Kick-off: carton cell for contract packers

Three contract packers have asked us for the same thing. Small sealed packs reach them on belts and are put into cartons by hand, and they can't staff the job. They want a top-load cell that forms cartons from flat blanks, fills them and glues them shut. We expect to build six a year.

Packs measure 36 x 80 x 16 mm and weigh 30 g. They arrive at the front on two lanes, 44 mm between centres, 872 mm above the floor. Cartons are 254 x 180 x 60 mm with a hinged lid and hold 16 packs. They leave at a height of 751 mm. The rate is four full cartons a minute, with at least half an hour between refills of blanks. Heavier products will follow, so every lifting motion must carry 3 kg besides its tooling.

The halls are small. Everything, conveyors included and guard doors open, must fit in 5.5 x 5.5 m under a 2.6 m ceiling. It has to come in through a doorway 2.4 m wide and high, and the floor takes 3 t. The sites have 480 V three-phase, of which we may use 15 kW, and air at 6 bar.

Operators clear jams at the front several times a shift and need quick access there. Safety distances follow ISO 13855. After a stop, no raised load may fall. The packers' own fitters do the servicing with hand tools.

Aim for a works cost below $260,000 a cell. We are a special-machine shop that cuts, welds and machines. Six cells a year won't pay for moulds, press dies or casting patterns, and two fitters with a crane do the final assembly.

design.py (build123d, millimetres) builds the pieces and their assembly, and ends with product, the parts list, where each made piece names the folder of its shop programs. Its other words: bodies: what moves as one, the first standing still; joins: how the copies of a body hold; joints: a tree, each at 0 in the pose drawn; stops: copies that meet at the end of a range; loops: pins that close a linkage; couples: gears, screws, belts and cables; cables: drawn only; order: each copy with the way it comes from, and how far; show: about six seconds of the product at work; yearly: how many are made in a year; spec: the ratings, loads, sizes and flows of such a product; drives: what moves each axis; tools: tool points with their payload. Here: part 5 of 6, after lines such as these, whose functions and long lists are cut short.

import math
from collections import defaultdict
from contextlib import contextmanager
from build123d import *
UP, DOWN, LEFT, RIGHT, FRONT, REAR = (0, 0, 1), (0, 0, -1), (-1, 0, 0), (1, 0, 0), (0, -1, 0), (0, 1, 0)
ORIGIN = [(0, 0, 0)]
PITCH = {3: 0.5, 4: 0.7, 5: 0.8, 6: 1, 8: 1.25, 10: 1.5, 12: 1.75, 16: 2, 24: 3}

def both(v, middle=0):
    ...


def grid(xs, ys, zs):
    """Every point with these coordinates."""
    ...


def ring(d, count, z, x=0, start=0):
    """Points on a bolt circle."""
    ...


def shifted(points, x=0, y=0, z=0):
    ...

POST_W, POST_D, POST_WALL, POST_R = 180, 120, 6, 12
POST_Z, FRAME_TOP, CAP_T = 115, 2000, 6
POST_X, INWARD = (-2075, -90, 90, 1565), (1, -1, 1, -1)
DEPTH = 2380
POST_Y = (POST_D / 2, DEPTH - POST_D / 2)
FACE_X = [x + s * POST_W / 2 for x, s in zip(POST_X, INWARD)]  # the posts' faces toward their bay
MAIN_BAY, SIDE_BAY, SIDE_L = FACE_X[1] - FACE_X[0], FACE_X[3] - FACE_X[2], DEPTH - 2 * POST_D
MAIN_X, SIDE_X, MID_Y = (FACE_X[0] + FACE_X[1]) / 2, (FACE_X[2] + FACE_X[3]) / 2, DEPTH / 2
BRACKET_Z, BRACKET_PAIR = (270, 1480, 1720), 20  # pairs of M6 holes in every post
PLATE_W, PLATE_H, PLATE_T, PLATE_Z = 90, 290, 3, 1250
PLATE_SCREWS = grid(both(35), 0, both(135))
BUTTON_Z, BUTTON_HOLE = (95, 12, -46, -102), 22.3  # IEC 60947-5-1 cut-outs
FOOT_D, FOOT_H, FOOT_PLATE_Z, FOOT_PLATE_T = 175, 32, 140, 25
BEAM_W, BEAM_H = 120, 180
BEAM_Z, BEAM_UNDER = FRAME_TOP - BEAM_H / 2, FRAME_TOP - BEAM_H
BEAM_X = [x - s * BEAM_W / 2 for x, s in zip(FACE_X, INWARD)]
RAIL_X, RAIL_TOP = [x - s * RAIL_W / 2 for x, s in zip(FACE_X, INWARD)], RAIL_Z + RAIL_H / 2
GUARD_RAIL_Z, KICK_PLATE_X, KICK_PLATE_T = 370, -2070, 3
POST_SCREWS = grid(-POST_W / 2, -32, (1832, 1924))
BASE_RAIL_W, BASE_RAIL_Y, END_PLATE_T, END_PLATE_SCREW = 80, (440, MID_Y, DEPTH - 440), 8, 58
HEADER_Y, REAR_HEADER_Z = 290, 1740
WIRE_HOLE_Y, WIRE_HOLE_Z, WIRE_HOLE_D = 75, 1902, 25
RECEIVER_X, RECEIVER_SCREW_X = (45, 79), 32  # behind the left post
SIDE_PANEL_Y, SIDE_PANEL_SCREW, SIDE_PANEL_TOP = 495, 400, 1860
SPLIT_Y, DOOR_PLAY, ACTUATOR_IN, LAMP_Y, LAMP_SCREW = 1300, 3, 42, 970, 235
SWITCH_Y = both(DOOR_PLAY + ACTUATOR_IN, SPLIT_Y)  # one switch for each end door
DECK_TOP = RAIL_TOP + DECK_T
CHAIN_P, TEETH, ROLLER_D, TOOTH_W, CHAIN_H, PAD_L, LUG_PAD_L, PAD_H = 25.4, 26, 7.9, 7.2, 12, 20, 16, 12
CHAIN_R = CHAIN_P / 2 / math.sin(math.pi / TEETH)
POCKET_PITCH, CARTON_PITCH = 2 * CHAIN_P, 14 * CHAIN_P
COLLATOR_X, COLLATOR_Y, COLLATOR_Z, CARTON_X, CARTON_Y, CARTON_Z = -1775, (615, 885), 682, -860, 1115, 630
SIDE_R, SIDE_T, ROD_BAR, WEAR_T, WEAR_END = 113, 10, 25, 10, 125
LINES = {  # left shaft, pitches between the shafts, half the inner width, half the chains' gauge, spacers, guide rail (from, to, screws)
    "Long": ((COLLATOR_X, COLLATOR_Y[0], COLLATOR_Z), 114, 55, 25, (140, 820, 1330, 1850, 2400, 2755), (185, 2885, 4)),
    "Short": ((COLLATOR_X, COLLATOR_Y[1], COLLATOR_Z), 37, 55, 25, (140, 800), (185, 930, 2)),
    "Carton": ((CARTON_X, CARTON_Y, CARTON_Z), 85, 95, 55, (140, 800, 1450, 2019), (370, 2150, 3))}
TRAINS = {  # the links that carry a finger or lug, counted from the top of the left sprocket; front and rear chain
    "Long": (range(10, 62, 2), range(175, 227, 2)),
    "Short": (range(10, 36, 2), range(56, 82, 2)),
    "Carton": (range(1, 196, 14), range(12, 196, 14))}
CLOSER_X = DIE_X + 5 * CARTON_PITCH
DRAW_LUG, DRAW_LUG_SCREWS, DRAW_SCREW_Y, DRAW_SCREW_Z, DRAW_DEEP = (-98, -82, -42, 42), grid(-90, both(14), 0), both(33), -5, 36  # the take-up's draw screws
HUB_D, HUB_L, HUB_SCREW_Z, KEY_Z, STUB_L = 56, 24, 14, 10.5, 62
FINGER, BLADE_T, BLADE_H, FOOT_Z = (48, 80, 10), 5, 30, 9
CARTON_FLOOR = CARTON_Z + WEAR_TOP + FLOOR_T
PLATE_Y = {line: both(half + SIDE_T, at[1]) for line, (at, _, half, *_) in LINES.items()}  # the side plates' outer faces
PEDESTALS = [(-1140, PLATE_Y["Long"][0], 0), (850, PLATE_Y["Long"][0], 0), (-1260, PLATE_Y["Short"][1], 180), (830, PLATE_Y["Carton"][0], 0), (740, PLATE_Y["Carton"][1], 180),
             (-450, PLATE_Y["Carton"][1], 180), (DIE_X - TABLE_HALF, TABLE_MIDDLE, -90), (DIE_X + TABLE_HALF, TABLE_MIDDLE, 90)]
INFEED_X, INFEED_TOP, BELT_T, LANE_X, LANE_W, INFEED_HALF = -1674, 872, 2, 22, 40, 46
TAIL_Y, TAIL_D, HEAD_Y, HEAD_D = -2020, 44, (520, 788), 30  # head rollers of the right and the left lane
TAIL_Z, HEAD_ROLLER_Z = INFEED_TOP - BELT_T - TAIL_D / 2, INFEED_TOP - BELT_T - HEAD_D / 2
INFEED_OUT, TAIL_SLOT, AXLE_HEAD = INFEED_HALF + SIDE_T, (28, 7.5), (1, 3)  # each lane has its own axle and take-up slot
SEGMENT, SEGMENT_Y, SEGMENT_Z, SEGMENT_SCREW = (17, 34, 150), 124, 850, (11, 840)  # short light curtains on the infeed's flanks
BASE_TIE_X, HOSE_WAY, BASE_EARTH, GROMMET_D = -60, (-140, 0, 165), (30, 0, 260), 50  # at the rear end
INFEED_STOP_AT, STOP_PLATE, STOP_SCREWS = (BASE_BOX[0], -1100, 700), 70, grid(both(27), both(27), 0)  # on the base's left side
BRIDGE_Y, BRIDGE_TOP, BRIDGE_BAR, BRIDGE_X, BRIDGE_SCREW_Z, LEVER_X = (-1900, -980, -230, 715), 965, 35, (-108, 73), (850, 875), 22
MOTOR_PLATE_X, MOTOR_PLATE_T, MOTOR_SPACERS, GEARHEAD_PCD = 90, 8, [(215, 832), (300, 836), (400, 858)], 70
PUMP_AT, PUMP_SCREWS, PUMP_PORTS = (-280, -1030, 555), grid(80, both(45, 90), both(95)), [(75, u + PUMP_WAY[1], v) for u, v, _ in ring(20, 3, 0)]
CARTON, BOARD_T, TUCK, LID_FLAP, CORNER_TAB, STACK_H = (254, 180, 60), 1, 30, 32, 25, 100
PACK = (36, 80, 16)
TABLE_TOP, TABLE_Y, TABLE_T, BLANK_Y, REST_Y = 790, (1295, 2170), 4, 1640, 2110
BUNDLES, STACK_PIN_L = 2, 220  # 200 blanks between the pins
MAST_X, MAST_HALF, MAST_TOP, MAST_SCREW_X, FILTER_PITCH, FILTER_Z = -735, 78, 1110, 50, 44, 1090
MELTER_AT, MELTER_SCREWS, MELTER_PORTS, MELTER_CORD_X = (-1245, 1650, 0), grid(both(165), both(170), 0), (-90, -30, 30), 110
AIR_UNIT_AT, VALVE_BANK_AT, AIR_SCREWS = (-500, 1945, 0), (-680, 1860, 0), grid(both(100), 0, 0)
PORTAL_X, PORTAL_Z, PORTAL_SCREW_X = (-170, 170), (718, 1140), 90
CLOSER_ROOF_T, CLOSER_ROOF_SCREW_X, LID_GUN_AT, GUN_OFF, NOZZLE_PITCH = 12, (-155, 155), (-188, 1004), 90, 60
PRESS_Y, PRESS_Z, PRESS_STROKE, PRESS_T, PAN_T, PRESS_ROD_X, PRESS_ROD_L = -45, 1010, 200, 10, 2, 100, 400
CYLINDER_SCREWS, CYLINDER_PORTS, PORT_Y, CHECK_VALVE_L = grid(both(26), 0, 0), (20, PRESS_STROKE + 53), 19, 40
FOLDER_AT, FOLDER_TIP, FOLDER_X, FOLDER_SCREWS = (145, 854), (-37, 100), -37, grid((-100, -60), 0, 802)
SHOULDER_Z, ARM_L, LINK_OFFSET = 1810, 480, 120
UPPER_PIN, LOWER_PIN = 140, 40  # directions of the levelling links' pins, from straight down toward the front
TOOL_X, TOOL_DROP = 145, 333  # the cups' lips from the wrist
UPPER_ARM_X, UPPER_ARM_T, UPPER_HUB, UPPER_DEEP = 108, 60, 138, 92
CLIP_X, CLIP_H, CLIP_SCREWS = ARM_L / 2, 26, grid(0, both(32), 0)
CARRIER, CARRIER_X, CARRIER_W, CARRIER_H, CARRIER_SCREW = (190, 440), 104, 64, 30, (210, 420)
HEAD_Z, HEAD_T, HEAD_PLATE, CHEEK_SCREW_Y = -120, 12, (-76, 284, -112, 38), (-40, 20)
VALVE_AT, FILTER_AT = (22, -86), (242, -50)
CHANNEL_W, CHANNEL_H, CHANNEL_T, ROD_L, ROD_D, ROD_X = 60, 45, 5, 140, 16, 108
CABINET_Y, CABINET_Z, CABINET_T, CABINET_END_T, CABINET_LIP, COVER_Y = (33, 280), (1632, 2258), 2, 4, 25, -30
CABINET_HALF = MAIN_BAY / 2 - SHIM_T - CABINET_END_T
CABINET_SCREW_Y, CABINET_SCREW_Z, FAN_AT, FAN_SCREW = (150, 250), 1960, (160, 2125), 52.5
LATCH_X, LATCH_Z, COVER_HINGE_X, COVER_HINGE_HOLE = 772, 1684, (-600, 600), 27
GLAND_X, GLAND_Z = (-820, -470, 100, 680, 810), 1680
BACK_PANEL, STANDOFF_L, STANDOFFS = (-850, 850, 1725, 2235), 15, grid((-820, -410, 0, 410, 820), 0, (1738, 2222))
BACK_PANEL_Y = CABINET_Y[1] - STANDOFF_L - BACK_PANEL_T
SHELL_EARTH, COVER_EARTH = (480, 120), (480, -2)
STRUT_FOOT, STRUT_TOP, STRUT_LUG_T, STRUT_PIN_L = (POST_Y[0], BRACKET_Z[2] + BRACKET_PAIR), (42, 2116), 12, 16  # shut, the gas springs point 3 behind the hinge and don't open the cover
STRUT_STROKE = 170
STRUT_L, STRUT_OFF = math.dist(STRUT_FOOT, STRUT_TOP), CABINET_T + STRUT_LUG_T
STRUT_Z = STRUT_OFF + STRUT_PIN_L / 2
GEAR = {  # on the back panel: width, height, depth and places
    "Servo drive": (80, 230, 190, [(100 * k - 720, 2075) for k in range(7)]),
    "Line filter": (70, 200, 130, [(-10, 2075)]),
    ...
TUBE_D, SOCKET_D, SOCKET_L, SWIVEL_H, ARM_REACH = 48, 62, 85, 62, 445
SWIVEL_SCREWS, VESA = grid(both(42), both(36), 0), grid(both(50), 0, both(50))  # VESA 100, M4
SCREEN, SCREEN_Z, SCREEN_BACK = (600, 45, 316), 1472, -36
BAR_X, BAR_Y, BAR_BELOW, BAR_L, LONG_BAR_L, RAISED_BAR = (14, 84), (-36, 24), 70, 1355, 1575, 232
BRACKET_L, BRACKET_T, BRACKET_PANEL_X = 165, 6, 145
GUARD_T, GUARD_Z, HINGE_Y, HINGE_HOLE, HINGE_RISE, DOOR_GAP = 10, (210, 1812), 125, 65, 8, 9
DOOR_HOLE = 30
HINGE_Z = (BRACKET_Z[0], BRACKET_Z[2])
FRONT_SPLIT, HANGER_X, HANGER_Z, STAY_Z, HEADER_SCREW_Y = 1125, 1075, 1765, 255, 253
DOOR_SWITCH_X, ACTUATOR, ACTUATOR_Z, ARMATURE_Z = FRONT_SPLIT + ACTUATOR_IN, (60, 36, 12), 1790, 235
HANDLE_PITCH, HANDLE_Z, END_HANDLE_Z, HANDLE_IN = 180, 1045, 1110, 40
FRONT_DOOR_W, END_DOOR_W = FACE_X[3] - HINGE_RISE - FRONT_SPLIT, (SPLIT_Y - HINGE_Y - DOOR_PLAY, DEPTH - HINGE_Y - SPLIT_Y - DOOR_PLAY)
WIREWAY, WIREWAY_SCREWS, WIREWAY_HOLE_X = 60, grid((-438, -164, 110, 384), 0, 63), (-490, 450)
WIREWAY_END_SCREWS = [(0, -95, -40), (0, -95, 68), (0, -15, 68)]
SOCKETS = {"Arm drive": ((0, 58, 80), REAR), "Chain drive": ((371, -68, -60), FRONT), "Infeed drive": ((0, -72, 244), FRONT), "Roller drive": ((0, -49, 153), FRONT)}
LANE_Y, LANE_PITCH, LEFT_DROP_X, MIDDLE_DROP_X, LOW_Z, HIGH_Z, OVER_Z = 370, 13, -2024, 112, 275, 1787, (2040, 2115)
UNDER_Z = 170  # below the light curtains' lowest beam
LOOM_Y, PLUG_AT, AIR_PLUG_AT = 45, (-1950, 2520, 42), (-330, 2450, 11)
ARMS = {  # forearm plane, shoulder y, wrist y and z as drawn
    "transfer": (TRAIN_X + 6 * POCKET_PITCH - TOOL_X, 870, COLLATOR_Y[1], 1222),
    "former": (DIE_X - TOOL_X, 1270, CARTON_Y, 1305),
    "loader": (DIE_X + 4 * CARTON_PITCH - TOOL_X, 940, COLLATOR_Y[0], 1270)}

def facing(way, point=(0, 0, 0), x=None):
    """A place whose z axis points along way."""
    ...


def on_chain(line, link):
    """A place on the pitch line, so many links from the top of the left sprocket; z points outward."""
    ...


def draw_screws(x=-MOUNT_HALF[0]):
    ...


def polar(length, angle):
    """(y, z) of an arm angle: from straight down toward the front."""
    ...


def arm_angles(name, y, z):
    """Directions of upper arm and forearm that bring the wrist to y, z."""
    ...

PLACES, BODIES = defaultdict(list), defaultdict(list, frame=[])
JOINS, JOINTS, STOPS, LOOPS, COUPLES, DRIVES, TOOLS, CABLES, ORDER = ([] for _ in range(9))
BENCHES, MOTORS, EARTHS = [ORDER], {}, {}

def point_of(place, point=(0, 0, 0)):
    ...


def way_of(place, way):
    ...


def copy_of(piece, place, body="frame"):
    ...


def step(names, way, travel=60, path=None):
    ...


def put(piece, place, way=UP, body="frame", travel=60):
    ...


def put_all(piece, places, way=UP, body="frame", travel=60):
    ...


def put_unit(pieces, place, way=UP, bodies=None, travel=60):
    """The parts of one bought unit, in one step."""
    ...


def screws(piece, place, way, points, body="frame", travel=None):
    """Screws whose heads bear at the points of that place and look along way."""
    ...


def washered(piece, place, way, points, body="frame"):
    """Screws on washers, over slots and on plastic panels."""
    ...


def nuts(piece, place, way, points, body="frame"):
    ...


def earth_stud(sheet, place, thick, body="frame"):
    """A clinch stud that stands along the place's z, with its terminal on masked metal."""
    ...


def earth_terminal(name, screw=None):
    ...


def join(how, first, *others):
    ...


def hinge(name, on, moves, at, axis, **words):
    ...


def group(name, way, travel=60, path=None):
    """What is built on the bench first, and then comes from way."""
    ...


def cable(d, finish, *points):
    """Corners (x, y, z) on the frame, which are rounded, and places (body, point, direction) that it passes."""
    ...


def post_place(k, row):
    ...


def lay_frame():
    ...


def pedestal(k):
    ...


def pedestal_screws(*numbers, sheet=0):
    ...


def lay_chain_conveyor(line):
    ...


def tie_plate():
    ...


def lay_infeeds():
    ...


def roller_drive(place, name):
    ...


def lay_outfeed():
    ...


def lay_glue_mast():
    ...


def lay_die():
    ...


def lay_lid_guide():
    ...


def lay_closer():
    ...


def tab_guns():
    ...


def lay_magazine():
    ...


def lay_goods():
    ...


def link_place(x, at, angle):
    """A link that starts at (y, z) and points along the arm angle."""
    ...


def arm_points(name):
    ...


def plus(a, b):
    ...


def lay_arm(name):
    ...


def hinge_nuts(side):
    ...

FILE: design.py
def strut_place(way):
    foot, top = (Vector(MAIN_X - way[0] * CABINET_HALF, *at) for at in (STRUT_FOOT, STRUT_TOP))
    return facing(way, tuple(foot), tuple((top - foot).normalized()))


def gas_spring(name, way, cover):
    """Its lower post also holds the cabinet to the frame."""
    place = strut_place(way)
    put("Strut post", place, way, travel=12)
    parts = step([copy_of("Gas spring " + part, place, f"{name} {part}") for part in ("tube", "rod")], way, path=[[15 * way[0], 0, 0], [0, -250, 0]])
    put("Strut pin", place * Pos(Z=STRUT_OFF), way, travel=30)
    hinge(name, "frame", name + " tube", point_of(place, (0, 0, STRUT_Z)), LEFT)
    JOINTS.append({"name": name + " rod", "type": "slide", "on": name + " tube", "moves": name + " rod", "at": point_of(place, (STRUT_STROKE + 65, 0, STRUT_Z)), "axis": way_of(place, RIGHT)})
    LOOPS.append({"between": [name + " rod", cover], "at": point_of(place, (STRUT_L, 0, STRUT_Z)), "axis": LEFT})
    return parts


def lay_cabinet():
    origin, (y0, y1), top = Pos(MAIN_X), CABINET_Y, CABINET_Z[1]
    with group("cabinet", FRONT, 300):
        shell = put("Cabinet shell", origin)
        join("weld", shell, put("Cabinet end", origin * Pos(-CABINET_HALF - CABINET_END_T), LEFT), put("Cabinet end", origin * Pos(CABINET_HALF), RIGHT))
        join("press", shell, *put_all("Standoff", [origin * facing(FRONT, q) for q in shifted(STANDOFFS, y=y1)], REAR))
        join("press", shell, *nuts("Clinch nut M4", origin, DOWN, hinge_nuts(1)))
        earth_stud(shell, origin * Pos(*SHELL_EARTH, CABINET_Z[0]) * Rot(Z=-90), CABINET_T)
        earth_terminal(shell)
        put_all("Grommet", [origin * facing(REAR, (x, y1, GLAND_Z)) for x in GLAND_X], REAR)
        for way in (LEFT, RIGHT):
            fan = origin * facing(way, (-way[0] * CABINET_HALF, *FAN_AT))
            put("Filter fan", fan, way)
            screws("Cap screw M4x30", fan, UP, grid(both(FAN_SCREW), both(FAN_SCREW), 25))
        face = origin * Pos(Y=BACK_PANEL_Y)
        step([copy_of("Back panel", face)], FRONT, path=[[0, -60, 0], [0, 0, -25], [0, -220, 0]])
        screws("Cap screw M6x12", face, FRONT, STANDOFFS)
        for name, (_, high, _, places) in GEAR.items():
            put_all(name, [face * Pos(x, 0, z) for x, z in places], FRONT, travel=240)
            screws("Button screw M5x8", face, FRONT, [(x, -3, v) for x, z in places for v in both(high / 2 + 10, z)])
    for side, way in ((-1, RIGHT), (1, LEFT)):
        put_all("Shim", [origin * facing(way, q) for q in grid(side * MAIN_BAY / 2, POST_Y[0], both(BRACKET_PAIR, BRACKET_Z[2]))], FRONT, travel=80)
        put_all("Shim", [origin * facing(way, q) for q in grid(side * MAIN_BAY / 2, CABINET_SCREW_Y, CABINET_SCREW_Z)])
        screws("Cap screw M6x12", origin, way, grid(side * CABINET_HALF, POST_Y[0], BRACKET_Z[2] - BRACKET_PAIR) + grid(side * CABINET_HALF, CABINET_SCREW_Y, CABINET_SCREW_Z))
        put("Post bush", origin * facing(way, (side * MAIN_BAY / 2, DEPTH - WIRE_HOLE_Y, WIRE_HOLE_Z)), way, travel=20)
        put("Cable bush", origin * facing(way, (side * CABINET_HALF, WIRE_HOLE_Y, WIRE_HOLE_Z)), way, travel=20)
    body, latches = "cabinet cover", ("left latch", "right latch")
    springs = [gas_spring(name, way, body) for name, way in (("left gas spring", RIGHT), ("right gas spring", LEFT))]
    with group("cabinet cover with latches", FRONT, path=[[0, 0, 16], [0, -80, 0]]):
        cover = put("Cabinet cover", origin, UP, body)
        for way, x in ((LEFT, CABINET_HALF - STRUT_OFF), (RIGHT, CABINET_T - CABINET_HALF)):
            join("weld", cover, put("Strut lug", origin * Pos(x, *STRUT_TOP), way, body))
        join("press", cover, *nuts("Clinch nut M4", origin, DOWN, hinge_nuts(-1), body))
        earth_stud(cover, origin * facing(DOWN, (*COVER_EARTH, top)), CABINET_T, body)
        earth_terminal(cover)
        for latch, x in zip(latches, both(LATCH_X)):
            place = origin * facing(FRONT, (x, COVER_Y, LATCH_Z))
            put_unit(["Latch barrel", "Latch plug"], place, FRONT, [body, latch], 80)
            put("Panel nut", place * Pos(Z=-CABINET_T), REAR, body, 80)
            put("Latch cam", place, REAR, latch)
            hinge(latch, body, latch, point_of(place), REAR)  # the barrel stops it after a quarter turn
    for x in COVER_HINGE_X:
        place = origin * facing(LEFT, (x, y0 - 1, top + HINGE_RISE), REAR)
        leaves = put_unit(["Cover hinge fixed leaf", "Cover hinge moving leaf"], place, UP, ["frame", body])
        for side, on in ((1, "frame"), (-1, body)):
            screws("Button screw M4x12", place, FRONT, grid(side * COVER_HINGE_HOLE, 2, both(BRACKET_PAIR)), on)
    for way in (RIGHT, LEFT):  # these go in with the cover raised
        put("Strut pin", strut_place(way) * Pos(STRUT_L, 0, STRUT_OFF), way, body, 30)
    hinge(body, "frame", body, point_of(place), LEFT, range=[0, 90], after={latch: 90 for latch in latches}, holds_by=springs[0])
    STOPS.append({"joint": body, "at": 90, "between": ["Cabinet cover-1", leaves[0]]})


def lay_screen():
    swivel = Pos(POST_X[1], POST_Y[0], FRAME_TOP)
    elbow, coupling = swivel * Pos(0, -ARM_REACH, SWIVEL_H), Pos(POST_X[1], POST_Y[0] - ARM_REACH, SCREEN_Z)
    put("Arm swivel", swivel)
    screws("Cap screw M6x16", swivel, UP, shifted(SWIVEL_SCREWS, z=10))
    put("Arm tube", swivel * facing(FRONT, (0, -40, SWIVEL_H)), FRONT)
    screws("Set screw M8x8", swivel, UP, [(0, 20 - SOCKET_L, SWIVEL_H + TUBE_D / 2 + 8)])
    put("Arm elbow", elbow, FRONT)
    screws("Set screw M8x8", elbow, UP, [(0, SOCKET_L - 20, TUBE_D / 2 + 8)])
    put("Drop tube", elbow * facing(DOWN, (0, 0, -40)), DOWN, travel=70)
    screws("Set screw M8x8", elbow, REAR, [(0, TUBE_D / 2 + 8, -SOCKET_L)])
    with group("screen", DOWN):
        case, bezel, display = put_unit(["Screen case", "Screen bezel", "Screen display"], coupling * Pos(Y=SCREEN_BACK))
        join("glue", bezel, case, display)  # bonded by its maker
        put("Screen coupling", coupling, REAR)
        screws("Cap screw M4x12", coupling, REAR, shifted(VESA, y=SCREEN_BACK + 6))
    screws("Set screw M8x8", coupling, REAR, [(0, TUBE_D / 2 + 8, 78)])


def lay_post_plates():
    fitted = {(0, 0): ("Key plate", {2: "Key switch"}), (0, 1): ("Main isolator", {}), (1, 0): ("Button plate", {0: "Stop button", 1: "Start button", 2: "Reset button", 3: "Key switch"}), (1, 1): ("Key plate", {2: "Stop button"}),
              (3, 1): ("Key plate", {2: "Stop button"})}
    for k in range(4):
        for row in (0, 1):
            place, (plate, buttons) = post_place(k, row) * Pos(0, -POST_D / 2, PLATE_Z), fitted.get((k, row), ("Blank plate", {}))
            if buttons:
                with group(f"buttons {k + 1}.{row + 1}", way_of(place, FRONT)):
                    put(plate, place)
                    for n, button in buttons.items():
                        put(button, place * facing(FRONT, (0, -PLATE_T, BUTTON_Z[n])), way_of(place, FRONT))
                        put("Panel nut", place * facing(FRONT, (0, 0, BUTTON_Z[n])), way_of(place, REAR))
            else:
                put(plate, place, way_of(place, FRONT))
            screws("Button screw M5x10", place, FRONT, shifted(PLATE_SCREWS, y=-PLATE_T))
    screws("Button screw M6x10", post_place(3, 0), LEFT, POST_SCREWS)
    put("Post bush", facing(LEFT, (FACE_X[3], DEPTH - WIRE_HOLE_Y, WIRE_HOLE_Z)), LEFT, travel=20)


def post_brackets(at, turn, upper, bar=None):
    """Two brackets on a post's face, and the light curtain that they carry."""
    places = [Pos(*at) * Pos(Z=z) * turn for z in (BRACKET_Z[0], upper)]
    put_all("Post bracket", places, way_of(places[0], RIGHT))
    for place in places:
        screws("Button screw M6x12", place, RIGHT, grid(BRACKET_T, 0, both(BRACKET_PAIR)))
    if bar:
        place = places[0] if way_of(places[0], UP)[2] > 0 else places[1]
        put_unit([bar + " bar", bar + " window"], place, way_of(places[0], RIGHT), travel=170)
        for bracket in places:
            screws("Button screw M6x16", bracket, REAR, grid(sum(BAR_X) / 2, BAR_Y[1] + BRACKET_T, 0), travel=150)
    return places


def lay_door(name, piece, kind, pin, axis, along, width, handle_z, switch):
    """along: from the hinge line to the free edge."""
    back = tuple(-v for v in along)
    hinges = [facing(axis, (*pin, z), back) for z in HINGE_Z]
    inward = way_of(hinges[0], REAR)
    outward = [-v for v in inward]
    middle = Vector(*pin, 0) + Vector(*inward) * (HINGE_RISE + GUARD_T / 2)
    with group(name + " with hinges", outward, 20, [[40 * v for v in outward], [1400 * v for v in back]] if kind == "Flat" else None):
        put(piece, facing(UP, middle, along), UP, name)
        for place in hinges:
            leaves = put_unit([f"{kind} hinge fixed leaf", f"{kind} hinge moving leaf"], place, outward, ["frame", name])
            put("Hinge backer", place * facing(REAR, (-DOOR_HOLE, HINGE_RISE + GUARD_T, 0)), inward, name)
            screws("Button screw M6x22", place, FRONT, grid(-DOOR_HOLE, 2, both(BRACKET_PAIR)), name)
        handle = facing(outward, middle + Vector(*along) * (width - HANDLE_IN) + Vector(*outward) * (GUARD_T / 2) + Vector(0, 0, handle_z))
        put_unit(["Handle posts", "Handle grip"], handle, outward, [name] * 2)
        washered("Button screw M6x22", handle, DOWN, grid(0, both(HANDLE_PITCH / 2), -GUARD_T), name)
        held = []
        for keeper, z in [("Door actuator", ACTUATOR_Z)] + [("Door armature", ARMATURE_Z)] * (kind == "Flat"):
            back_face = facing(inward, middle + Vector(*along) * (width - ACTUATOR_IN) + Vector(*inward) * (GUARD_T / 2) + Vector(0, 0, z), along)
            held.append(put(keeper, back_face, inward, name))
            washered("Button screw M6x22", back_face, DOWN, grid(both(BRACKET_PAIR), 0, -GUARD_T), name)
    for place in hinges:
        if kind == "Corner":
            screws("Button screw M6x12", place, LEFT, grid(2, -HINGE_HOLE, both(BRACKET_PAIR)))
        else:
            screws("Button screw M6x12", place, FRONT, grid(HINGE_HOLE, 2, both(BRACKET_PAIR)))
    hinge(name, "frame", name, (*pin, HINGE_Z[0]), axis, range=[0, 90])
    STOPS.extend([{"joint": name, "at": 0, "between": [held[0], switch]}, {"joint": name, "at": 90, "between": [piece + "-1", leaves[0]]}])


def lay_guards():
    front, rear = POST_Y
    header = Pos(SIDE_X, HEADER_Y - BEAM_W / 2, WIRE_HOLE_Z)
    put("Wireway", header, DOWN, travel=130)
    screws("Button screw M5x8", header, FRONT, shifted(WIREWAY_SCREWS, y=-2))
    screws("Button screw M5x10", header, LEFT, shifted(WIREWAY_END_SCREWS, SIDE_BAY / 2 - 3))
    put("Work lamp", Pos(BEAM_X[3], LAMP_Y, BEAM_UNDER), DOWN)
    screws("Button screw M6x10", Pos(BEAM_X[3], LAMP_Y, BEAM_UNDER - 4), DOWN, grid(0, both(LAMP_SCREW), 0))
    switches = []
    for place in (Pos(DOOR_SWITCH_X, HEADER_SCREW_Y, BEAM_UNDER) * Rot(Z=-90), *[Pos(BEAM_X[3], y, BEAM_UNDER) for y in SWITCH_Y]):
        switches.append(put("Door switch", place, DOWN))
        screws("Cap screw M6x16", place, DOWN, grid(0, both(BRACKET_PAIR), -8), travel=90)
    for catch in (Pos(BEAM_X[3], y, RAIL_TOP) * Rot(X=180) for y in SWITCH_Y):
        put("Door catch", catch)
        screws("Cap screw M6x16", catch, DOWN, grid(0, both(BRACKET_PAIR), -8), travel=90)
    # Four light curtains: front, left and rear of the main bay, and between the bays. The front beams that the infeed cuts end on a segment on its
    # right flank and start again from one on its left, so none is blanked; those that the conveyors cut between the bays are.
    put("Front receiver", Pos(POST_X[0], POST_D), RIGHT, travel=120)
    screws("Button screw M6x10", Pos(POST_X[0], POST_D), REAR, grid(RECEIVER_SCREW_X, 4, BRACKET_Z[:2]), travel=60)
    post_brackets((POST_X[0], POST_D, RAISED_BAR), Rot(Z=90), BRACKET_Z[1], "Curtain")
    post_brackets((POST_X[0], DEPTH - POST_D, RAISED_BAR), Rot(Z=-90) * Rot(X=180), BRACKET_Z[1], "Curtain")
    post_brackets((FACE_X[1], front, 0), Rot(Y=180), BRACKET_Z[1], "Curtain")
    post_brackets((FACE_X[0], rear, 0), Rot(), BRACKET_Z[1], "Curtain")
    post_brackets((FACE_X[1], rear, 0), Rot(Z=180), BRACKET_Z[1], "Curtain")
    front_brackets = post_brackets((FACE_X[2], front, 0), Rot(), BRACKET_Z[2], "Long emitter")
    rear_brackets = post_brackets((FACE_X[2], rear, 0), Rot(), BRACKET_Z[2], "Long receiver") + post_brackets((FACE_X[3], rear, 0), Rot(Y=180), BRACKET_Z[2])
    behind = BAR_Y[1] + BRACKET_T
    put("Guard hanger", Pos(HANGER_X), DOWN)
    screws("Button screw M6x12", Pos(HANGER_X), DOWN, grid(both(BRACKET_PAIR), HEADER_SCREW_Y, BEAM_UNDER - BRACKET_T))
    put("Guard stay", Pos(HANGER_X))
    screws("Button screw M6x12", Pos(HANGER_X), UP, grid(both(BRACKET_PAIR), BASE_RAIL_Y[0], RAIL_TOP + BRACKET_T))
    put("Front guard", Pos(FACE_X[2], front + behind), RIGHT)
    washered("Button screw M6x18", Pos(HANGER_X), FRONT, grid(both(BRACKET_PAIR), front + behind, (STAY_Z, HANGER_Z)))
    put("Rear guard", Pos(SIDE_X, rear + behind), REAR)
    for place in front_brackets + rear_brackets:
        washered("Button screw M6x18", place, REAR, grid(BRACKET_PANEL_X, behind + GUARD_T, both(BRACKET_PAIR)))
    for y in both(SIDE_PANEL_Y, MID_Y):
        place = Pos(FACE_X[0] - BEAM_W, y)
        put("Side guard", place, LEFT, travel=80)
        washered("Button screw M6x16", place, LEFT, grid(-6, both(SIDE_PANEL_SCREW), (GUARD_RAIL_Z, SIDE_PANEL_TOP)))
    outside = FACE_X[3] + POST_W + HINGE_RISE
    lay_door("front door", "Front door", "Corner", (FACE_X[3] - HINGE_RISE, HINGE_Y), UP, LEFT, FRONT_DOOR_W, HANDLE_Z, switches[0])
    lay_door("outfeed door", "Outfeed door", "Flat", (outside, HINGE_Y), DOWN, REAR, END_DOOR_W[0], END_HANDLE_Z, switches[1])
    lay_door("end door", "End door", "Flat", (outside, DEPTH - HINGE_Y), UP, FRONT, END_DOOR_W[1], END_HANDLE_Z, switches[2])


lay_frame()
for k in range(len(PEDESTALS)):
    pedestal(k)
with group("short collator", UP, 320):
    lay_chain_conveyor("Short")
pedestal_screws(2)
with group("carton transport with die and closer", UP, 340):
    lay_chain_conveyor("Carton")
    lay_die()
    lay_lid_guide()
    lay_closer()
pedestal_screws(3, 4, 5)
with group("long collator", UP, path=[[0, 4, 0], [0, 0, 420]]):
    lay_chain_conveyor("Long")
    lay_glue_mast()
pedestal_screws(0, 1)
lay_outfeed()
for arm in ARMS:
    lay_arm(arm)
lay_magazine()
with group("infeeds", FRONT, path=[[0, 0, 36], [0, -900, 0]]):
    lay_infeeds()
screws("Cap screw M6x16", tie_plate(), RIGHT, grid(END_PLATE_T, both(END_PLATE_SCREW), 0))
roller_drive(facing(RIGHT, (INFEED_X + INFEED_OUT, HEAD_Y[1], HEAD_ROLLER_Z)), "second infeed")
lay_cabinet()
lay_post_plates()
lay_screen()
lay_goods()
lay_guards()
put("Mains plug", facing(LEFT, PLUG_AT), REAR)
put("Air plug", facing(FRONT, AIR_PLUG_AT), REAR)


ORANGE, LEAD, HOSE, GLUE_HOSE, RED_TUBE, BLUE_TUBE = "#e0582c rubber", "black rubber", "#d8d0b0 rubber", "#24385c rubber", "#c03830 plastic", "#3058a0 plastic"
EARTH_WIRE = "#8cb828 plastic"
GLAND_USE, TERMINAL_USE = defaultdict(int), defaultdict(int)


def terminal(name, k=0):
    """From the next free terminal of a unit in the cabinet to the room in front of it."""
    wide, high, deep, places = GEAR[name]
    count = max(2, round(wide / 22))
    n, TERMINAL_USE[name, k] = TERMINAL_USE[name, k] % count, TERMINAL_USE[name, k] + 1
    x, z = MAIN_X + places[k][0] + wide * ((n + 0.5) / count - 0.5), places[k][1] - 0.375 * high
    return [(x, BACK_PANEL_Y - deep + 20, z), (x, LOOM_Y, z)]


def from_cabinet(name, k, gland):
    """Out through a sealed cable entry to a lane of its own behind the cabinet."""
    slot, GLAND_USE[gland] = GLAND_USE[gland], GLAND_USE[gland] + 1
    u, v, _ = (ring(29, 8, 0) + ring(10, 3, 0))[slot]
    start, x, z = terminal(name, k), MAIN_X + GLAND_X[gland] + u, GLAND_Z + v
    return [*start, (start[0][0], LOOM_Y, 1725), (x, 130, z), (x, LANE_Y + LANE_PITCH * slot, z)]


def down_left(lane):
    y, z = lane[-1][1:]
    return [*lane, (LEFT_DROP_X, y, z), (LEFT_DROP_X, y, 500), (LEFT_DROP_X + 90, y, 410), (LEFT_DROP_X + 90, y, LOW_Z)]


def down_middle(lane):
    _, y, z = lane[-1]
    return [*lane, (MIDDLE_DROP_X, y, z), (MIDDLE_DROP_X, y, 560), (y - LANE_Y - 70, y, 410), (y - LANE_Y - 70, y, LOW_Z)]


def then(way, *moves):
    """Adds straight runs, each given by the coordinates that change."""
    for move in moves:
        way = [*way, tuple(move.get(axis, v) for axis, v in zip("xyz", way[-1]))]
    return way


def socket(joint, lead=80):
    kind, place = MOTORS[joint]
    at, way = SOCKETS[kind]
    return [point_of(place, Vector(*at) + Vector(*way) * lead), point_of(place, at)]


def into_front_post(lane, side):
    """Through the bush in the cabinet's end."""
    wall = FACE_X[side] + INWARD[side] * 90
    return [*lane, (wall + INWARD[side] * 40, LOOM_Y, WIRE_HOLE_Z), (wall, WIRE_HOLE_Y, WIRE_HOLE_Z), (POST_X[side], WIRE_HOLE_Y, WIRE_HOLE_Z)]


def into_rear_post(name, side):
    way = then(from_cabinet(name, 0, 4 * side), {"x": FACE_X[side] + INWARD[side] * 80}, {"z": WIRE_HOLE_Z})
    return then(way, {"y": DEPTH - WIRE_HOLE_Y}, {"x": POST_X[side]})


def through_wireway(name, k):
    """Under the middle beams and along the wireway to the right end of the side bay."""
    (u, v, _), (left, right) = ring(18, 5, 0)[k], WIREWAY_HOLE_X
    way = then(from_cabinet(name, 0, 3 + k % 2), {"x": 20 + u}, {"z": BEAM_UNDER - 22 + u}, {"y": HEADER_Y - (BEAM_W + WIREWAY) / 2 + v})
    return then(way, {"x": SIDE_X + left + u}, {"z": WIRE_HOLE_Z + u}, {"x": SIDE_X + right + u}, {"z": HIGH_Z - 8 * k})


def earth_end(name):
    body, place = EARTHS[name]
    return body, point_of(place, (24, 0, 3.4)), way_of(place, LEFT)


def wire_cabinet():
    chain = [("Main fuses", 0), ("Line filter", 0), ("Contactor", 0), ("Contactor", 1), ("Breaker row", 0)]
    for first, second in [*zip(chain, chain[1:]), (chain[1], chain[-1])]:  # four cores of 6 mm2, as the feed
        (a, b), (c, d) = terminal(*first), terminal(*second)
        cable(14, LEAD, a, *then([b], {"z": 1900 - 20 * len(CABLES)}, {"x": d[0] + math.copysign(60, d[0] - b[0])}, {"z": d[2], "x": d[0]}), c)
    for second in [*[("Servo drive", k) for k in range(7)], ("Power supply", 0)]:
        cable(8, LEAD, *terminal(*chain[-1]), *terminal(*second)[::-1])
    for name in ("Power supply", "Motion controller", "Safety controller", "Network switch"):
        cable(6, LEAD, *terminal(name), *terminal("Terminal row")[::-1])
    for k in (0, 1):
        cable(5, LEAD, *terminal("Safety controller"), *terminal("Contactor", k)[::-1])
        x = MAIN_X + both(CABINET_HALF - 50)[k]
        cable(4, LEAD, *then(terminal("Terminal row"), {"x": x}, {"y": FAN_AT[0], "z": 2000}, {"x": MAIN_X + both(CABINET_HALF - 12)[k], "z": FAN_AT[1] - 60}))
    for k in range(7):  # fieldbus, 24 V and safe torque off, from drive to drive
        cable(6, "#3c8c78 rubber", *terminal(*(("Servo drive", k - 1) if k else ("Motion controller",))), *terminal("Servo drive", k)[::-1])
    for first, second in (("Safety controller", "Motion controller"), ("Network switch", "Motion controller")):
        cable(6, "#3c8c78 rubber", *terminal(first), *terminal(second)[::-1])
    cable(14, LEAD, *then(into_rear_post("Main fuses", 0), {"z": PLATE_Z + BUTTON_Z[1]}, {"y": DEPTH}))
    cable(14, LEAD, *then([(POST_X[0], DEPTH + 50, PLATE_Z - 130)], {"z": 500}, {"y": PLUG_AT[1], "z": PLUG_AT[2]}), PLUG_AT)
    cable(5, EARTH_WIRE, *terminal("Main fuses"), *terminal("Terminal row")[::-1])
    cable(5, EARTH_WIRE, *then(terminal("Terminal row"), {"z": 1690}), earth_end("Cabinet shell-1"))
    cable(5, EARTH_WIRE, *then(terminal("Terminal row"), {"x": MAIN_X + COVER_EARTH[0] + 160, "z": 2120}), earth_end("Cabinet cover-1"))
    for name, gland in (("main bay", 1), ("side bay", 3)):
        cable(5, EARTH_WIRE, *then(from_cabinet("Terminal row", 0, gland), {"z": FRAME_TOP + 14}, {"x": earth_end(name)[1][0]}), earth_end(name))
    cable(5, EARTH_WIRE, *then(down_left(from_cabinet("Terminal row", 0, 1)), {"y": 240}, {"x": INFEED_X + BASE_EARTH[0]}, {"z": UNDER_Z}, {"y": 60}), earth_end("Infeed rear end-1"))

def wire_conveyors():
    lead, plug = socket("first infeed", 45)
    cable(10, ORANGE, *then(down_left(from_cabinet("Servo drive", 0, 0)), {"x": -1640, "y": plug[1]}, {"x": -1530, "z": 590}, {"x": -1430, "z": lead[2]}), lead, plug)
    lead, plug = socket("second infeed", 130)
    cable(10, ORANGE, *then(down_left(from_cabinet("Servo drive", 0, 0)), {"y": 640}, {"x": -1290}, {"y": plug[1]}, {"z": lead[2]}), lead, plug)
    for joint, k in (("long collator chain 1", 1), ("short collator chain 1", 2)):
        lead, plug = socket(joint, 110)
        cable(10, ORANGE, *then(down_left(from_cabinet("Servo drive", k, 0)), {"y": plug[1]}, {"x": lead[0] - 40}), lead, plug)
    for joint, k, y in (("long collator chain 2", 1, None), ("carton transport", 3, 1400)):
        _, plug = socket(joint)
        cable(10, ORANGE, *then(down_middle(from_cabinet("Servo drive", k, 3)), {"y": y or plug[1]}, {"x": plug[0]}, *[{"y": plug[1]}] * bool(y)), plug)
    _, plug = socket("short collator chain 2")
    cable(10, ORANGE, *then(down_left(from_cabinet("Servo drive", 2, 0)), {"y": plug[1]}, {"x": plug[0]}), plug)
    _, plug = socket("outfeed")
    cable(10, ORANGE, *then(down_middle(from_cabinet("Servo drive", 3, 3)), {"y": 1380}, {"x": 700}, {"z": 740}, {"x": 1360}, {"x": 1500, "y": 1238, "z": 700}, {"x": 2250}, {"x": plug[0], "y": plug[1], "z": 560}), plug)
    x, y, z = plus(PUMP_AT, (INFEED_X - 85, 120, 0))
    cable(10, "grey rubber", *then(down_left(from_cabinet("Breaker row", 0, 0)), {"y": 260}, {"z": UNDER_Z}, {"y": -150}, {"y": y + 200, "x": x}, {"z": z}), (x, y, z))
    for bridge, low in ((BRIDGE_Y[2], [{"x": -1920, "y": 260}, {"z": UNDER_Z}, {"y": -100}]), (BRIDGE_Y[3], [{"x": -1945, "y": 520}])):
        way = then(down_left(from_cabinet("Motion controller", 0, 0)), *low, {"z": 790}, {"y": bridge - 12})
        cable(5, LEAD, *then(way, {"x": INFEED_X - 125, "z": 1030}, {"x": INFEED_X - 48}, {"z": 978}))


def wire_arm(k, name):
    x, (shoulder, elbow, wrist, upper, lower) = ARMS[name][0], arm_points(name)
    upper_arm, knuckle, head, top_link, low_link = (f"{name} {part}" for part in ("upper arm", "knuckle", "head", "upper link", "lower link"))
    gland, level, front = (1, 2, 3)[k], OVER_Z[name == "former"], shoulder[0] - 160
    overhead = lambda lane, dx, dy=0: then(lane, {"z": level}, {"y": front - dy}, {"x": x + dx})
    on = lambda body, place, point, way: (body, point_of(place, point), way_of(place, way))
    _, plug = socket(f"{name} shoulder")
    cable(10, ORANGE, *then(overhead(from_cabinet("Servo drive", 4 + k, gland), plug[0] - x), {"z": 1945}, {"y": plug[1]}), plug)
    place = link_place(x + UPPER_ARM_X, shoulder, upper)
    clipped = lambda v: [on(upper_arm, place, (CLIP_X - 90, v - 50, UPPER_ARM_T + 50), (1, 1, -0.5)), on(upper_arm, place, (CLIP_X, v, UPPER_ARM_T + CLIP_H / 2), RIGHT)]
    cable(10, ORANGE, *then(overhead(from_cabinet("Servo drive", 4 + k, gland), 248, 15), {"z": 1960}), *clipped(12), on(upper_arm, place, (ARM_L - 130, -50, 130), (1, -1, 0.3)),
          on(upper_arm, place, (ARM_L - 40, -115, 140), RIGHT), on(upper_arm, place, (ARM_L, -58, 140), REAR))
    links = [(top_link, link_place(x + CARRIER_X + CARRIER_W / 2, plus(shoulder, polar(LINK_OFFSET, UPPER_PIN)), upper)), (low_link, link_place(x + CARRIER_X + CARRIER_W / 2, plus(elbow, polar(LINK_OFFSET, LOWER_PIN)), lower))]
    carried = [on(body, link, (u, 0, 0), RIGHT) for body, link in links for u in CARRIER]
    plate = Pos(x, wrist[0], wrist[1] + HEAD_Z)
    filter_, valve = plate * Pos(*FILTER_AT), plate * Pos(*VALVE_AT)
    cable(8, LEAD, *then(overhead(from_cabinet("Motion controller", 0, gland), CARRIER_X + CARRIER_W / 2, 30), {"z": 1975}), *carried[:2],
          (knuckle, (x + CARRIER_X + CARRIER_W / 2, *plus(elbow, polar(100, 85))), DOWN), *carried[2:], on(head, plate, (178, -95, 12), (0.2, -1, -0.4)),
          on(head, plate, (100, -155, -25), LEFT), on(head, valve, (8, -21, 16), REAR))
    port, (u, v, _) = plus(plus(PUMP_AT, (INFEED_X, 0, 0)), PUMP_PORTS[k]), ring(20, 3, 0)[k]
    way = then([port], {"x": INFEED_X + HOSE_WAY[0] + u + 20}, {"y": -300, "z": HOSE_WAY[2] + v, "x": INFEED_X + HOSE_WAY[0] + u}, {"y": 310 + 16 * k}, {"x": -1920 - 16 * k}, {"z": 440})
    way, hose_x = then(way, {"x": LEFT_DROP_X, "z": 540}, {"z": 1700}, {"x": -1945 + 16 * k, "z": 1790}), FILTER_AT[0] - 46
    cable(14, HOSE, *then(overhead(way, 222, 50 + 16 * k), {"z": 1960}), *clipped(-12), on(upper_arm, place, (ARM_L - 70, -90, hose_x - UPPER_ARM_X), (1, -0.5, 0)),
          (knuckle, (x + hose_x, *plus(elbow, polar(100, 90))), DOWN), (knuckle, (x + hose_x, *plus(elbow, polar(110, 0))), (0, 1, -0.5)),
          on(head, filter_, (-46, 0, 190), DOWN), on(head, filter_, (-46, 0, 104), DOWN))
    cable(10, LEAD, on(head, filter_, (15, -26, 30), FRONT), on(head, plate, (230, -150, 5), (-0.5, -1, -0.5)), on(head, plate, (120, -185, -35), LEFT), on(head, valve, (5, -70, 15), (-0.3, 1, 0.6)), on(head, valve, (8, -21, 32), REAR))
    for n, m in enumerate(both(CARTON_PITCH / 2) if name == "transfer" else [0]):
        cable(8, (RED_TUBE, BLUE_TUBE)[n], on(head, valve, (-54, -12, 14 + 14 * n), LEFT), on(head, valve, (-85, -40, -15), DOWN), on(head, plate, (TOOL_X + m - 50, -75, -85), RIGHT),
              on(head, plate, (TOOL_X + m - 15, -20, -80), REAR), on(head, plate, (TOOL_X + m, 0, 14 - HEAD_T - CHANNEL_T - ROD_L), DOWN))


def wire_glue_and_air():
    y, via = PLATE_Y["Long"][1] + SIDE_T + 28, lambda *rows: [("frame", *row) for row in rows]
    lid_gun = (CLOSER_X + LID_GUN_AT[0], CARTON_Y - LINES["Carton"][2] - SIDE_T + GUN_OFF - 14, LID_GUN_AT[1] - NOZZLE_PITCH)
    left, right = (point_of(gun, (29, 0, 35)) for gun in tab_guns())
    onward = [via(((-600, y + 50, 700), (1, 0, -0.2)), ((420, y + 50, 700), RIGHT), ((680, 870, 700), RIGHT), ((lid_gun[0], 920, 840), (0, 1, 1)), (lid_gun, REAR)),
              via(((-560, 800, 640), (1, 0.3, -1)), ((-400, 900, 400), (0.3, 1, -0.5)), ((-340, 1250, 420), (0, 1, 0.5)), ((-360, right[1], 800), UP), (right, LEFT)),
              via(((-640, 770, 620), (0.3, 0.3, -1)), ((-620, 950, 400), (-0.5, 1, -0.3)), ((-950, 1260, 450), (-0.5, 0.5, 1)), ((-1000, left[1], 800), UP), (left, RIGHT))]
    for k, port in enumerate(MELTER_PORTS):
        x, top, drop, lane, floor, back = MAST_X + (1 - k) * FILTER_PITCH, FILTER_Z + 26, -570 + 45 * k, y + 12 + 34 * k, 930 + 32 * k, MELTER_AT[0] + port
        cable(28, GLUE_HOSE, (x, y, top), *via(((x + 45, (y + lane) / 2, top + 30 + 32 * k), RIGHT), ((drop, lane, 880), (0.2, 0, -1)), ((drop + 50 + 25 * k, lane, 480), DOWN),
              ((drop + 55, lane + 10, 130), (-0.1, 0.3, -1)), ((-680, floor, 16), LEFT), ((-1020, floor, 16), LEFT), ((back, 1200, 16), REAR),
              ((back, 2000, 16), REAR), ((back, 2140, 150), UP), ((back, 2000, DECK_TOP + 70), FRONT), ((back, MELTER_AT[1] + 240, DECK_TOP + 70), FRONT)))
        cable(28, GLUE_HOSE, *via(((x, y, FILTER_Z - 230), DOWN)), *onward[k])
    x, y, z = plus(VALVE_BANK_AT, (85, 0, DECK_TOP + 25))
    press, folder = (CLOSER_X, CARTON_Y + PRESS_Y + PORT_Y, PORTAL_Z[1] + CLOSER_ROOF_T), (CLOSER_X - 80, CARTON_Y + FOLDER_AT[0] + 30, FOLDER_AT[1])
    for k, high in enumerate(CYLINDER_PORTS):
        way = then([(x, y - 10 - 20 * k, z)], {"x": x + 70}, {"x": x + 200, "z": 300}, {"x": press[0]}, {"y": 1450 + 12 * k})
        cable(6, RED_TUBE, *then(way, {"z": press[2] + high}, {"y": press[1] + CHECK_VALVE_L * (k == 0)}))
        way = then([(x, y + 10 + 20 * k, z)], {"x": x + 70}, {"x": x + 200, "z": 300}, {"x": folder[0] + 20 * k}, {"y": 1400})
        cable(6, BLUE_TUBE, *then(way, {"z": folder[2]}, {"y": folder[1]}))
    cable(4, RED_TUBE, *then([plus(press, (0, CHECK_VALVE_L / 2, CYLINDER_PORTS[0] + 14))], {"z": press[2] + CYLINDER_PORTS[1] - 3}))  # the pilot, from a tee in the upper line
    cable(12, BLUE_TUBE, *then([plus(AIR_UNIT_AT, (-85, -5, DECK_TOP + 160))], {"x": x - 270}, {"y": y, "z": z + 10}, {"x": x - 170}))
    cable(14, BLUE_TUBE, *then([plus(AIR_UNIT_AT, (85, -5, DECK_TOP + 160))], {"x": AIR_PLUG_AT[0]}, {"y": 2050, "z": 260}, {"y": 2170, "z": AIR_PLUG_AT[2]}), AIR_PLUG_AT)
    cable(10, LEAD, *then(down_middle(from_cabinet("Breaker row", 0, 2)), {"y": 2040}, {"x": MELTER_AT[0] + MELTER_CORD_X}, {"y": MELTER_AT[1] + 240}))
    cable(5, LEAD, *then(down_middle(from_cabinet("Safety controller", 0, 2)), {"y": 2060}, {"x": MELTER_AT[0] + MELTER_CORD_X - 35}, {"y": MELTER_AT[1] + 220}))
    cable(8, LEAD, *then(down_middle(from_cabinet("Motion controller", 0, 2)), {"y": 2020}, {"x": VALVE_BANK_AT[0]}, {"y": y + 40}))
    cable(5, LEAD, *then(down_middle(from_cabinet("Safety controller", 0, 2)), {"y": 2005}, {"x": AIR_UNIT_AT[0]}, {"y": AIR_UNIT_AT[1] + 30}))


def wire_operator_side():
    x, (front, rear) = POST_X[1], POST_Y
    arm_z, ahead = FRAME_TOP + SWIVEL_H, front - ARM_REACH
    cable(6, LEAD, *then(into_front_post(terminal("Network switch"), 1), {"y": front, "z": FRAME_TOP - 30}, {"z": arm_z}, {"y": ahead}, {"z": SCREEN_Z}, {"y": ahead + SCREEN_BACK}))
    for side, buttons in ((0, BUTTON_Z[2:3]), (1, BUTTON_Z)):
        for z in buttons:
            cable(4, LEAD, *then(into_front_post(terminal("Terminal row"), side), {"z": PLATE_Z + z}, {"y": 45 - PLATE_T}))
    cable(4, LEAD, *then(into_rear_post("Safety controller", 1), {"z": PLATE_Z + BUTTON_Z[2]}, {"y": DEPTH - 45 + PLATE_T}))
    middle, cap = sum(BAR_X) / 2, BRACKET_Z[0] - BAR_BELOW + BAR_L + 12
    curtain = lambda gland: from_cabinet("Safety controller", 0, gland)
    cable(5, LEAD, *then(curtain(4), {"x": FACE_X[1] - middle, "z": cap}, {"y": front + 18}))
    cable(5, LEAD, *then(curtain(4), {"x": FACE_X[2] + middle}, {"z": HIGH_Z}, {"y": front + 18}))
    for end, z in ((FACE_X[1] - middle, cap), (FACE_X[2] + middle, HIGH_Z)):
        cable(5, LEAD, *then(curtain(4), {"x": end / 20}, {"z": HIGH_Z}, {"y": rear - 160}, {"x": end, "z": z}, {"y": rear - 22}))
    cable(5, LEAD, *then(curtain(1), {"x": FACE_X[0] + middle}, {"z": HIGH_Z}, {"y": rear - 160}, {"z": cap}, {"y": rear - 22}))
    for y in (POST_D + BAR_X[1], DEPTH - POST_D - BAR_X[1]):
        cable(5, LEAD, *then(curtain(1), {"x": FACE_X[0] - 17, "z": cap + RAISED_BAR}, {"y": y + 50 * math.copysign(1, MID_Y - y)}, {"x": POST_X[0]}, {"y": y}))
    cable(5, LEAD, *then(curtain(0), {"x": FACE_X[0] + 40, "z": cap + 40}, {"y": POST_D + 20}, {"x": POST_X[0] + RECEIVER_X[0] + 17}, {"z": cap - 12}))
    for flank in both(INFEED_OUT + SEGMENT[0] / 2, INFEED_X):
        cable(5, LEAD, *then(down_left(curtain(1)), {"y": SEGMENT_Y + 60}, {"x": flank}, {"z": SEGMENT_Z - 62}, {"y": SEGMENT_Y + SEGMENT[1] / 2}))
    way = then(down_left(curtain(1)), {"y": 280}, {"x": INFEED_X + HOSE_WAY[0]}, {"z": HOSE_WAY[2]}, {"y": -200}, {"x": INFEED_X - 100, "y": INFEED_STOP_AT[1]})
    cable(4, LEAD, *then(way, {"z": INFEED_STOP_AT[2]}, {"x": INFEED_X + INFEED_STOP_AT[0] + 45 - PLATE_T}))
    cable(5, LEAD, *then(through_wireway("Safety controller", 0), {"x": DOOR_SWITCH_X + 32, "y": HEADER_SCREW_Y - 78}))
    for k, y in enumerate(SWITCH_Y):
        cable(5, LEAD, *then(through_wireway("Safety controller", k + 1), {"y": y}, {"x": BEAM_X[3] + 58}))
    cable(5, LEAD, *then(through_wireway("Terminal row", 3), {"y": 500}, {"x": BEAM_X[3], "y": 600, "z": BEAM_UNDER - 15}, {"y": LAMP_Y - LAMP_SCREW + 15}))
    way = then(through_wireway("Safety controller", 4), {"y": rear - 100}, {"y": DEPTH - WIRE_HOLE_Y, "z": WIRE_HOLE_Z}, {"x": POST_X[3]})
    cable(4, LEAD, *then(way, {"z": PLATE_Z + BUTTON_Z[2]}, {"y": DEPTH - 45 + PLATE_T}))


wire_cabinet()
wire_conveyors()
for k, arm in enumerate(ARMS):
    wire_arm(k, arm)
wire_glue_and_air()
wire_operator_side()


def reach(name, y, z):
    """Joint values that bring an arm's cups to y, z."""
    upper, lower = arm_angles(name, y, z + TOOL_DROP)
    _, _, _, drawn_upper, drawn_lower = arm_points(name)
    return {f"{name} shoulder": round(upper - drawn_upper, 1), f"{name} elbow": round(upper - lower - drawn_upper + drawn_lower, 1)}


def cycle(transfer, former, loader, seconds=0.8, **others):
    return {"move": {**reach("transfer", *transfer), **reach("former", *former), **reach("loader", *loader), **{k.replace("_", " "): v for k, v in others.items()}}, "seconds": seconds}


def former_to(y, z, seconds):
    return {"move": reach("former", y, z), "seconds": seconds, "steady": True}


PICK_Z, CLEAR_Z, BLANK_Z = COLLATOR_Z + CHAIN_R + FOOT_Z + FINGER[2] + PACK[2], 930, TABLE_TOP + STACK_PIN_L + 15
PLUNGE_Z = [CARTON_FLOOR + 1 + z for z in (180, 135, 95, 65, 42, 20, 0)]  # straight through the die
LONG_Y, SHORT_Y, ROW_Y = *COLLATOR_Y, CARTON_Y + PACK[1] / 2 + 3
POCKET_TURN = 360 * POCKET_PITCH / (TEETH * CHAIN_P)
INFEED_TURN = math.degrees(800 / (HEAD_D / 2 + BELT_T))  # degrees a second for 0.8 m/s
# The transfer tool takes two groups of four packs from the short collator, and sets them into pockets of the long one that the first infeed
# has left empty, so no pocket holds two. The loader takes a row of four at a time, and stacks two rows, two deep, in each carton.
SHOW = [
    cycle((SHORT_Y, PICK_Z), (1330, BLANK_Z), (LONG_Y, PICK_Z), 0.6, outfeed=360),
    cycle((SHORT_Y, CLEAR_Z), (BLANK_Y, BLANK_Z), (LONG_Y, CLEAR_Z), 0.6, lid_folder=90, short_collator_chain_2=4 * POCKET_TURN),
    cycle((LONG_Y, CLEAR_Z), (BLANK_Y, TABLE_TOP + BUNDLES * STACK_H + 1), (ROW_Y, CLEAR_Z), lid_press=PRESS_STROKE, short_collator_chain_1=13 * POCKET_TURN),
    cycle((LONG_Y, PICK_Z), (BLANK_Y, BLANK_Z), (ROW_Y, CARTON_FLOOR + PACK[2] + 2), 0.6),
    *[former_to(y, BLANK_Z, 0.15) for y in (1510, 1380, 1250)],
    cycle((LONG_Y, CLEAR_Z), (CARTON_Y, BLANK_Z), (ROW_Y, CLEAR_Z), 0.5, lid_press=0),
    *[former_to(CARTON_Y, z, 0.1) for z in PLUNGE_Z],
    {"move": {"lid folder": 0, "long collator chain 2": 4 * POCKET_TURN}, "seconds": 0.5},  # the mandrel waits while the corners set
    *[former_to(CARTON_Y, z, 0.07) for z in PLUNGE_Z[-2:0:-1]],
    cycle((SHORT_Y, CLEAR_Z), (CARTON_Y, BLANK_Z + 20), (LONG_Y, CLEAR_Z), long_collator_chain_1=13 * POCKET_TURN),
    {"move": {"carton transport": CARTON_PITCH / POCKET_PITCH * POCKET_TURN, "outfeed": 1800}, "seconds": 1.2}]
for k, stage in enumerate(SHOW):  # the infeeds run all the time
    stage["move"].update(dict.fromkeys(("first infeed", "second infeed"), round(INFEED_TURN * sum(s["seconds"] for s in SHOW[:k + 1]))))

# Materials, finishes and bought parts
STEEL, STAINLESS, ALU, SHEET_ALU, SHAFT_STEEL, ACETAL = "mild steel S235", "stainless steel 304", "aluminium 6061-T6", "aluminium 5052-H32", "steel C45", "acetal (POM)"
GREY, BLACK, DARK, BRIGHT, WHITE = "#b4bdb4 paint", "#17181a paint", "#4a4c4e paint", "aluminium", "#f0f0ea plastic"
PIECES = {}


def made(material, finish, *names, **words):
    for name in names:
        PIECES[name] = {"folder": name.lower().replace(" ", "_"), "material": material, "finish": finish, **words}


def bought(name, what, material, finish, grams, *threads, **words):
    PIECES[name] = {"bought": what, "material": material, "finish": finish, "grams": grams, **words}
    if threads:
        PIECES[name]["threads"] = [thread for some in threads for thread in some]


def tapped(way, points, d, depth, male=False, pitch=None):
    """Threads that run from the points against way."""
    return [{"male": male, "d": d, "pitch": pitch or PITCH[d], "from": list(p), "to": list(Vector(*p) - Vector(*way) * depth)} for p in points]


# Screws are A2-70; those that carry the arms are 12.9. All on arms, chains and drives go in with medium thread locker.
HIGH_TENSILE = ("M8x35", "M8x160", "M10x40", "M10x110")
for name in PLACES:
    kind, _, size = name.partition(" screw ")
    if kind in ("Cap", "Button", "Flat", "Set"):
        PIECES[name] = {"bought": {"Cap": "ISO4762", "Button": "ISO7380", "Flat": "ISO10642", "Set": "ISO4026"}[kind] + " " + size, "finish": "blackened steel" if size in HIGH_TENSILE else "stainless steel"}
    elif name.startswith(("Lock nut", "Clinch nut")):
        PIECES[name] = {"bought": ("ISO7040 " if "Lock" in name else "CLINCH ") + name[-2:], "finish": "stainless steel"}
    elif name.startswith("Bearing 6") and len(name.split()[1]) == 4:
        PIECES[name] = {"bought": "BEARING " + name.split()[1]}
PIECES["Washer"] = {"bought": "ISO7089 M8", "finish": "stainless steel"}
PIECES["Earth stud"] = {"bought": "STUD M6x16"}
bought("Ring terminal", "crimp ring terminal M6 for 6 mm2", "copper", "tin", 3)
bought("Large washer", "large washer ISO7093 M6, 6.4 x 18 x 1.6", STAINLESS, "stainless steel", 3)
bought("Shim", "shim washers 6.4 x 24, a stack picked to the gap, 1.5 as drawn", STAINLESS, "stainless steel", 5)
bought("Key", "parallel key DIN6885 A 8 x 7 x 25, steel C45", SHAFT_STEEL, "bright steel", 10)
bought("Clamp lever", "adjustable clamping lever M6 x 14", "zinc", BLACK, 45, tapped(UP, ORIGIN, 6, 14, True))
made(STEEL, GREY, "Post", "Left post", "Right post", "Guard rail", "Post cap", "Swivel cap", "Foot plate", "Side beam", "Side rail", "Main header", "Side header", "Main arm beam", "Side arm beam", "Beam sleeve", "Beam cap", "Upper tie", "Lower tie",
     "Arm pad", "Kick plate", "Cable ladder")
made(STEEL, "#a4aca8 paint", "Left deck", "Right deck", "Rear deck", "Pedestal base", "Pedestal tube", "Pedestal cap", "Pedestal head")
made(STAINLESS, "stainless steel", "Main base rail", "Side base rail", "Rail end plate")
unit = "machine foot M24 x 160, steel base 175, 3000 kg"
bought("Foot disc", unit, "steel", "stainless steel", 5400)
bought("Foot stud", unit, "steel", "blackened steel", 550, tapped(UP, grid(0, 0, FOOT_H + 160), 24, 130, True))
PIECES["Foot nut"] = {"bought": "ISO4035 M24"}
made(ALU, DARK, *[f"{line} {side} plate" for line in LINES for side in ("front", "rear")])
made(ALU, BRIGHT, "Collator spacer", "Carton spacer", "Bearing block", "Draw lug", "Guide bracket", "Lid post")
made(ACETAL, "#8fd0a8 plastic", "Long wear deck", "Short wear deck", "Carton wear deck", "Wear strip")
made(ACETAL, WHITE, "Pack funnel", "Carton floor", "Carton ledge", "Pocket finger", "Carton lug", "Pack chute", "Return shoe")
made(ALU, BRIGHT, "Long front guide", "Long rear guide", "Short front guide", "Short rear guide", "Carton guide")
made(SHAFT_STEEL, "blackened steel", "Collator shaft", "Carton drive shaft", "Carton tail shaft")
bought("Sprocket", "sprocket 208B, 26 teeth, bore 30, keyway 8", SHAFT_STEEL, "steel", 2200, tapped(REAR, grid(0, HUB_D / 2, HUB_SCREW_Z), 6, 13))
bought("Idler sprocket", "idler sprocket 208B, 26 teeth, on a sealed insert ball bearing, bore 30", SHAFT_STEEL, "steel", 2050)
bought("Idler sprocket ring", "idler sprocket 208B, 26 teeth, on a sealed insert ball bearing, bore 30", "steel", "steel", 160, tapped(REAR, grid(0, 21, HUB_SCREW_Z + 4), 6, 6))
for line, (_, run, *_) in LINES.items():
    for which, train in zip(("front", "rear"), TRAINS[line]):
        pads = [on_chain(line, link + 0.5) * Pos(Z=PAD_H) for link in train]
        bought(f"{line} {which} chain", f"conveyor roller chain 208B, {2 * run + TEETH} pitches, {len(pads)} tapped attachments, connecting link ({which} of a matched pair)", "steel", "nickel", 14 * (2 * run + TEETH) + 15 * len(pads),
               *[tapped(way_of(pad, UP), [point_of(pad)], 4, 6.8) for pad in pads])
unit = "servo 480 V 750 W 2.4 N m with absolute encoder, on right-angle planetary gearbox 10:1, hollow shaft 25"
bought("Chain drive gear case", unit, "aluminium", "#262a78 paint", 3800, tapped(LEFT, draw_screws(), 5, DRAW_DEEP))
bought("Chain drive motor", unit, "aluminium", BLACK, 3300)
bought("Chain drive rotor", unit, "steel", "steel", 1300)
bought("Chain drive output", unit, "steel", "steel", 1400)
made(STEEL, "#c4c4bc paint", "Infeed cover", "Infeed wall", "Infeed end", "Infeed rear end", "Infeed floor", "Infeed tie", "Infeed tie plate")
made("PC", "clear", "Tunnel side", "Tunnel roof")
bought("Base grommet", "rubber grommet 50 x 42 for a 3 mm wall", "rubber", "black rubber", 12)
made(ALU, BRIGHT, "Infeed saddle", "Infeed side plate", "Infeed bed", "Motor plate", "Motor spacer", "Bridge", "Outfeed bed", "Outfeed tie bar", "Leg foot", "Leg arm")
made(ALU, "#e6e4e4 paint", "Outfeed side plate")
made(ACETAL, "black plastic", "Nose bar")
made(STAINLESS, "stainless steel", "First head roller", "Second head roller", "Outfeed head roller", "Infeed axle", "Axle washer", "Pack hold down", "Outfeed axle", "Guide hanger", "Lane guide", "Outfeed guide", "Outfeed leg", "Outfeed stand")
bought("Small foot", "one-piece steel machine foot M16 x 100, base 80", "steel", "zinc steel", 260, tapped(UP, grid(0, 0, 125), 16, 100, True))
PIECES["Small foot nut"] = {"bought": "ISO4035 M16"}
for where, what, grams in (("Infeed", "44 x 41", 130), ("Outfeed", "46 x 210", 600)):
    bought(where + " idler", f"idler roller {what} with sealed ball bearings, bore 12", "aluminium", BRIGHT, grams)
    bought(where + " idler hub", f"idler roller {what} with sealed ball bearings, bore 12", "steel", "steel", grams / 2)
for name, what, grams in (("First infeed belt", "40 x 5200", 480), ("Second infeed belt", "40 x 5740", 530), ("Outfeed belt", "194 x 2090", 900)):
    bought(name, f"polyurethane conveyor belt {what}, spliced in place", "TPU", WHITE, grams, flexible=True)
bought("Timing belt", "timing belt HTD 5M, 15 wide, endless, 700 long", "rubber", "black rubber", 40, flexible=True)
for name, bore in (("Roller pulley", 10), ("Motor pulley", 14)):
    bought(name, f"timing pulley HTD 5M, 24 teeth, 15 mm belt, bore {bore}", "aluminium", BRIGHT, 60, tapped(RIGHT, grid(13.5, 0, 4), 5, 13.5 - bore / 2))
unit = "servo 480 V 750 W 2.4 N m with absolute encoder, on planetary gearbox 5:1"
bought("Infeed drive gear case", unit, "steel", "#2a2ab4 paint", 1900, tapped(DOWN, ring(GEARHEAD_PCD, 4, 0, start=65), 6, 16))
bought("Infeed drive adapter", unit, "aluminium", BRIGHT, 600)
bought("Infeed drive motor", unit, "aluminium", BLACK, 3300)
bought("Infeed drive rotor", unit, "steel", "steel", 1200)
bought("Infeed drive output", unit, "steel", "steel", 350)
unit = "servo 480 V 400 W 1.3 N m with absolute encoder, on planetary gearbox 5:1, hollow shaft 10 with flat"
bought("Roller drive gear case", unit, "aluminium", BRIGHT, 550)
bought("Roller drive motor", unit, "aluminium", "#8d9094 paint", 950)
bought("Roller drive rotor", unit, "steel", "steel", 400)
bought("Roller drive output", unit, "steel", "steel", 200)
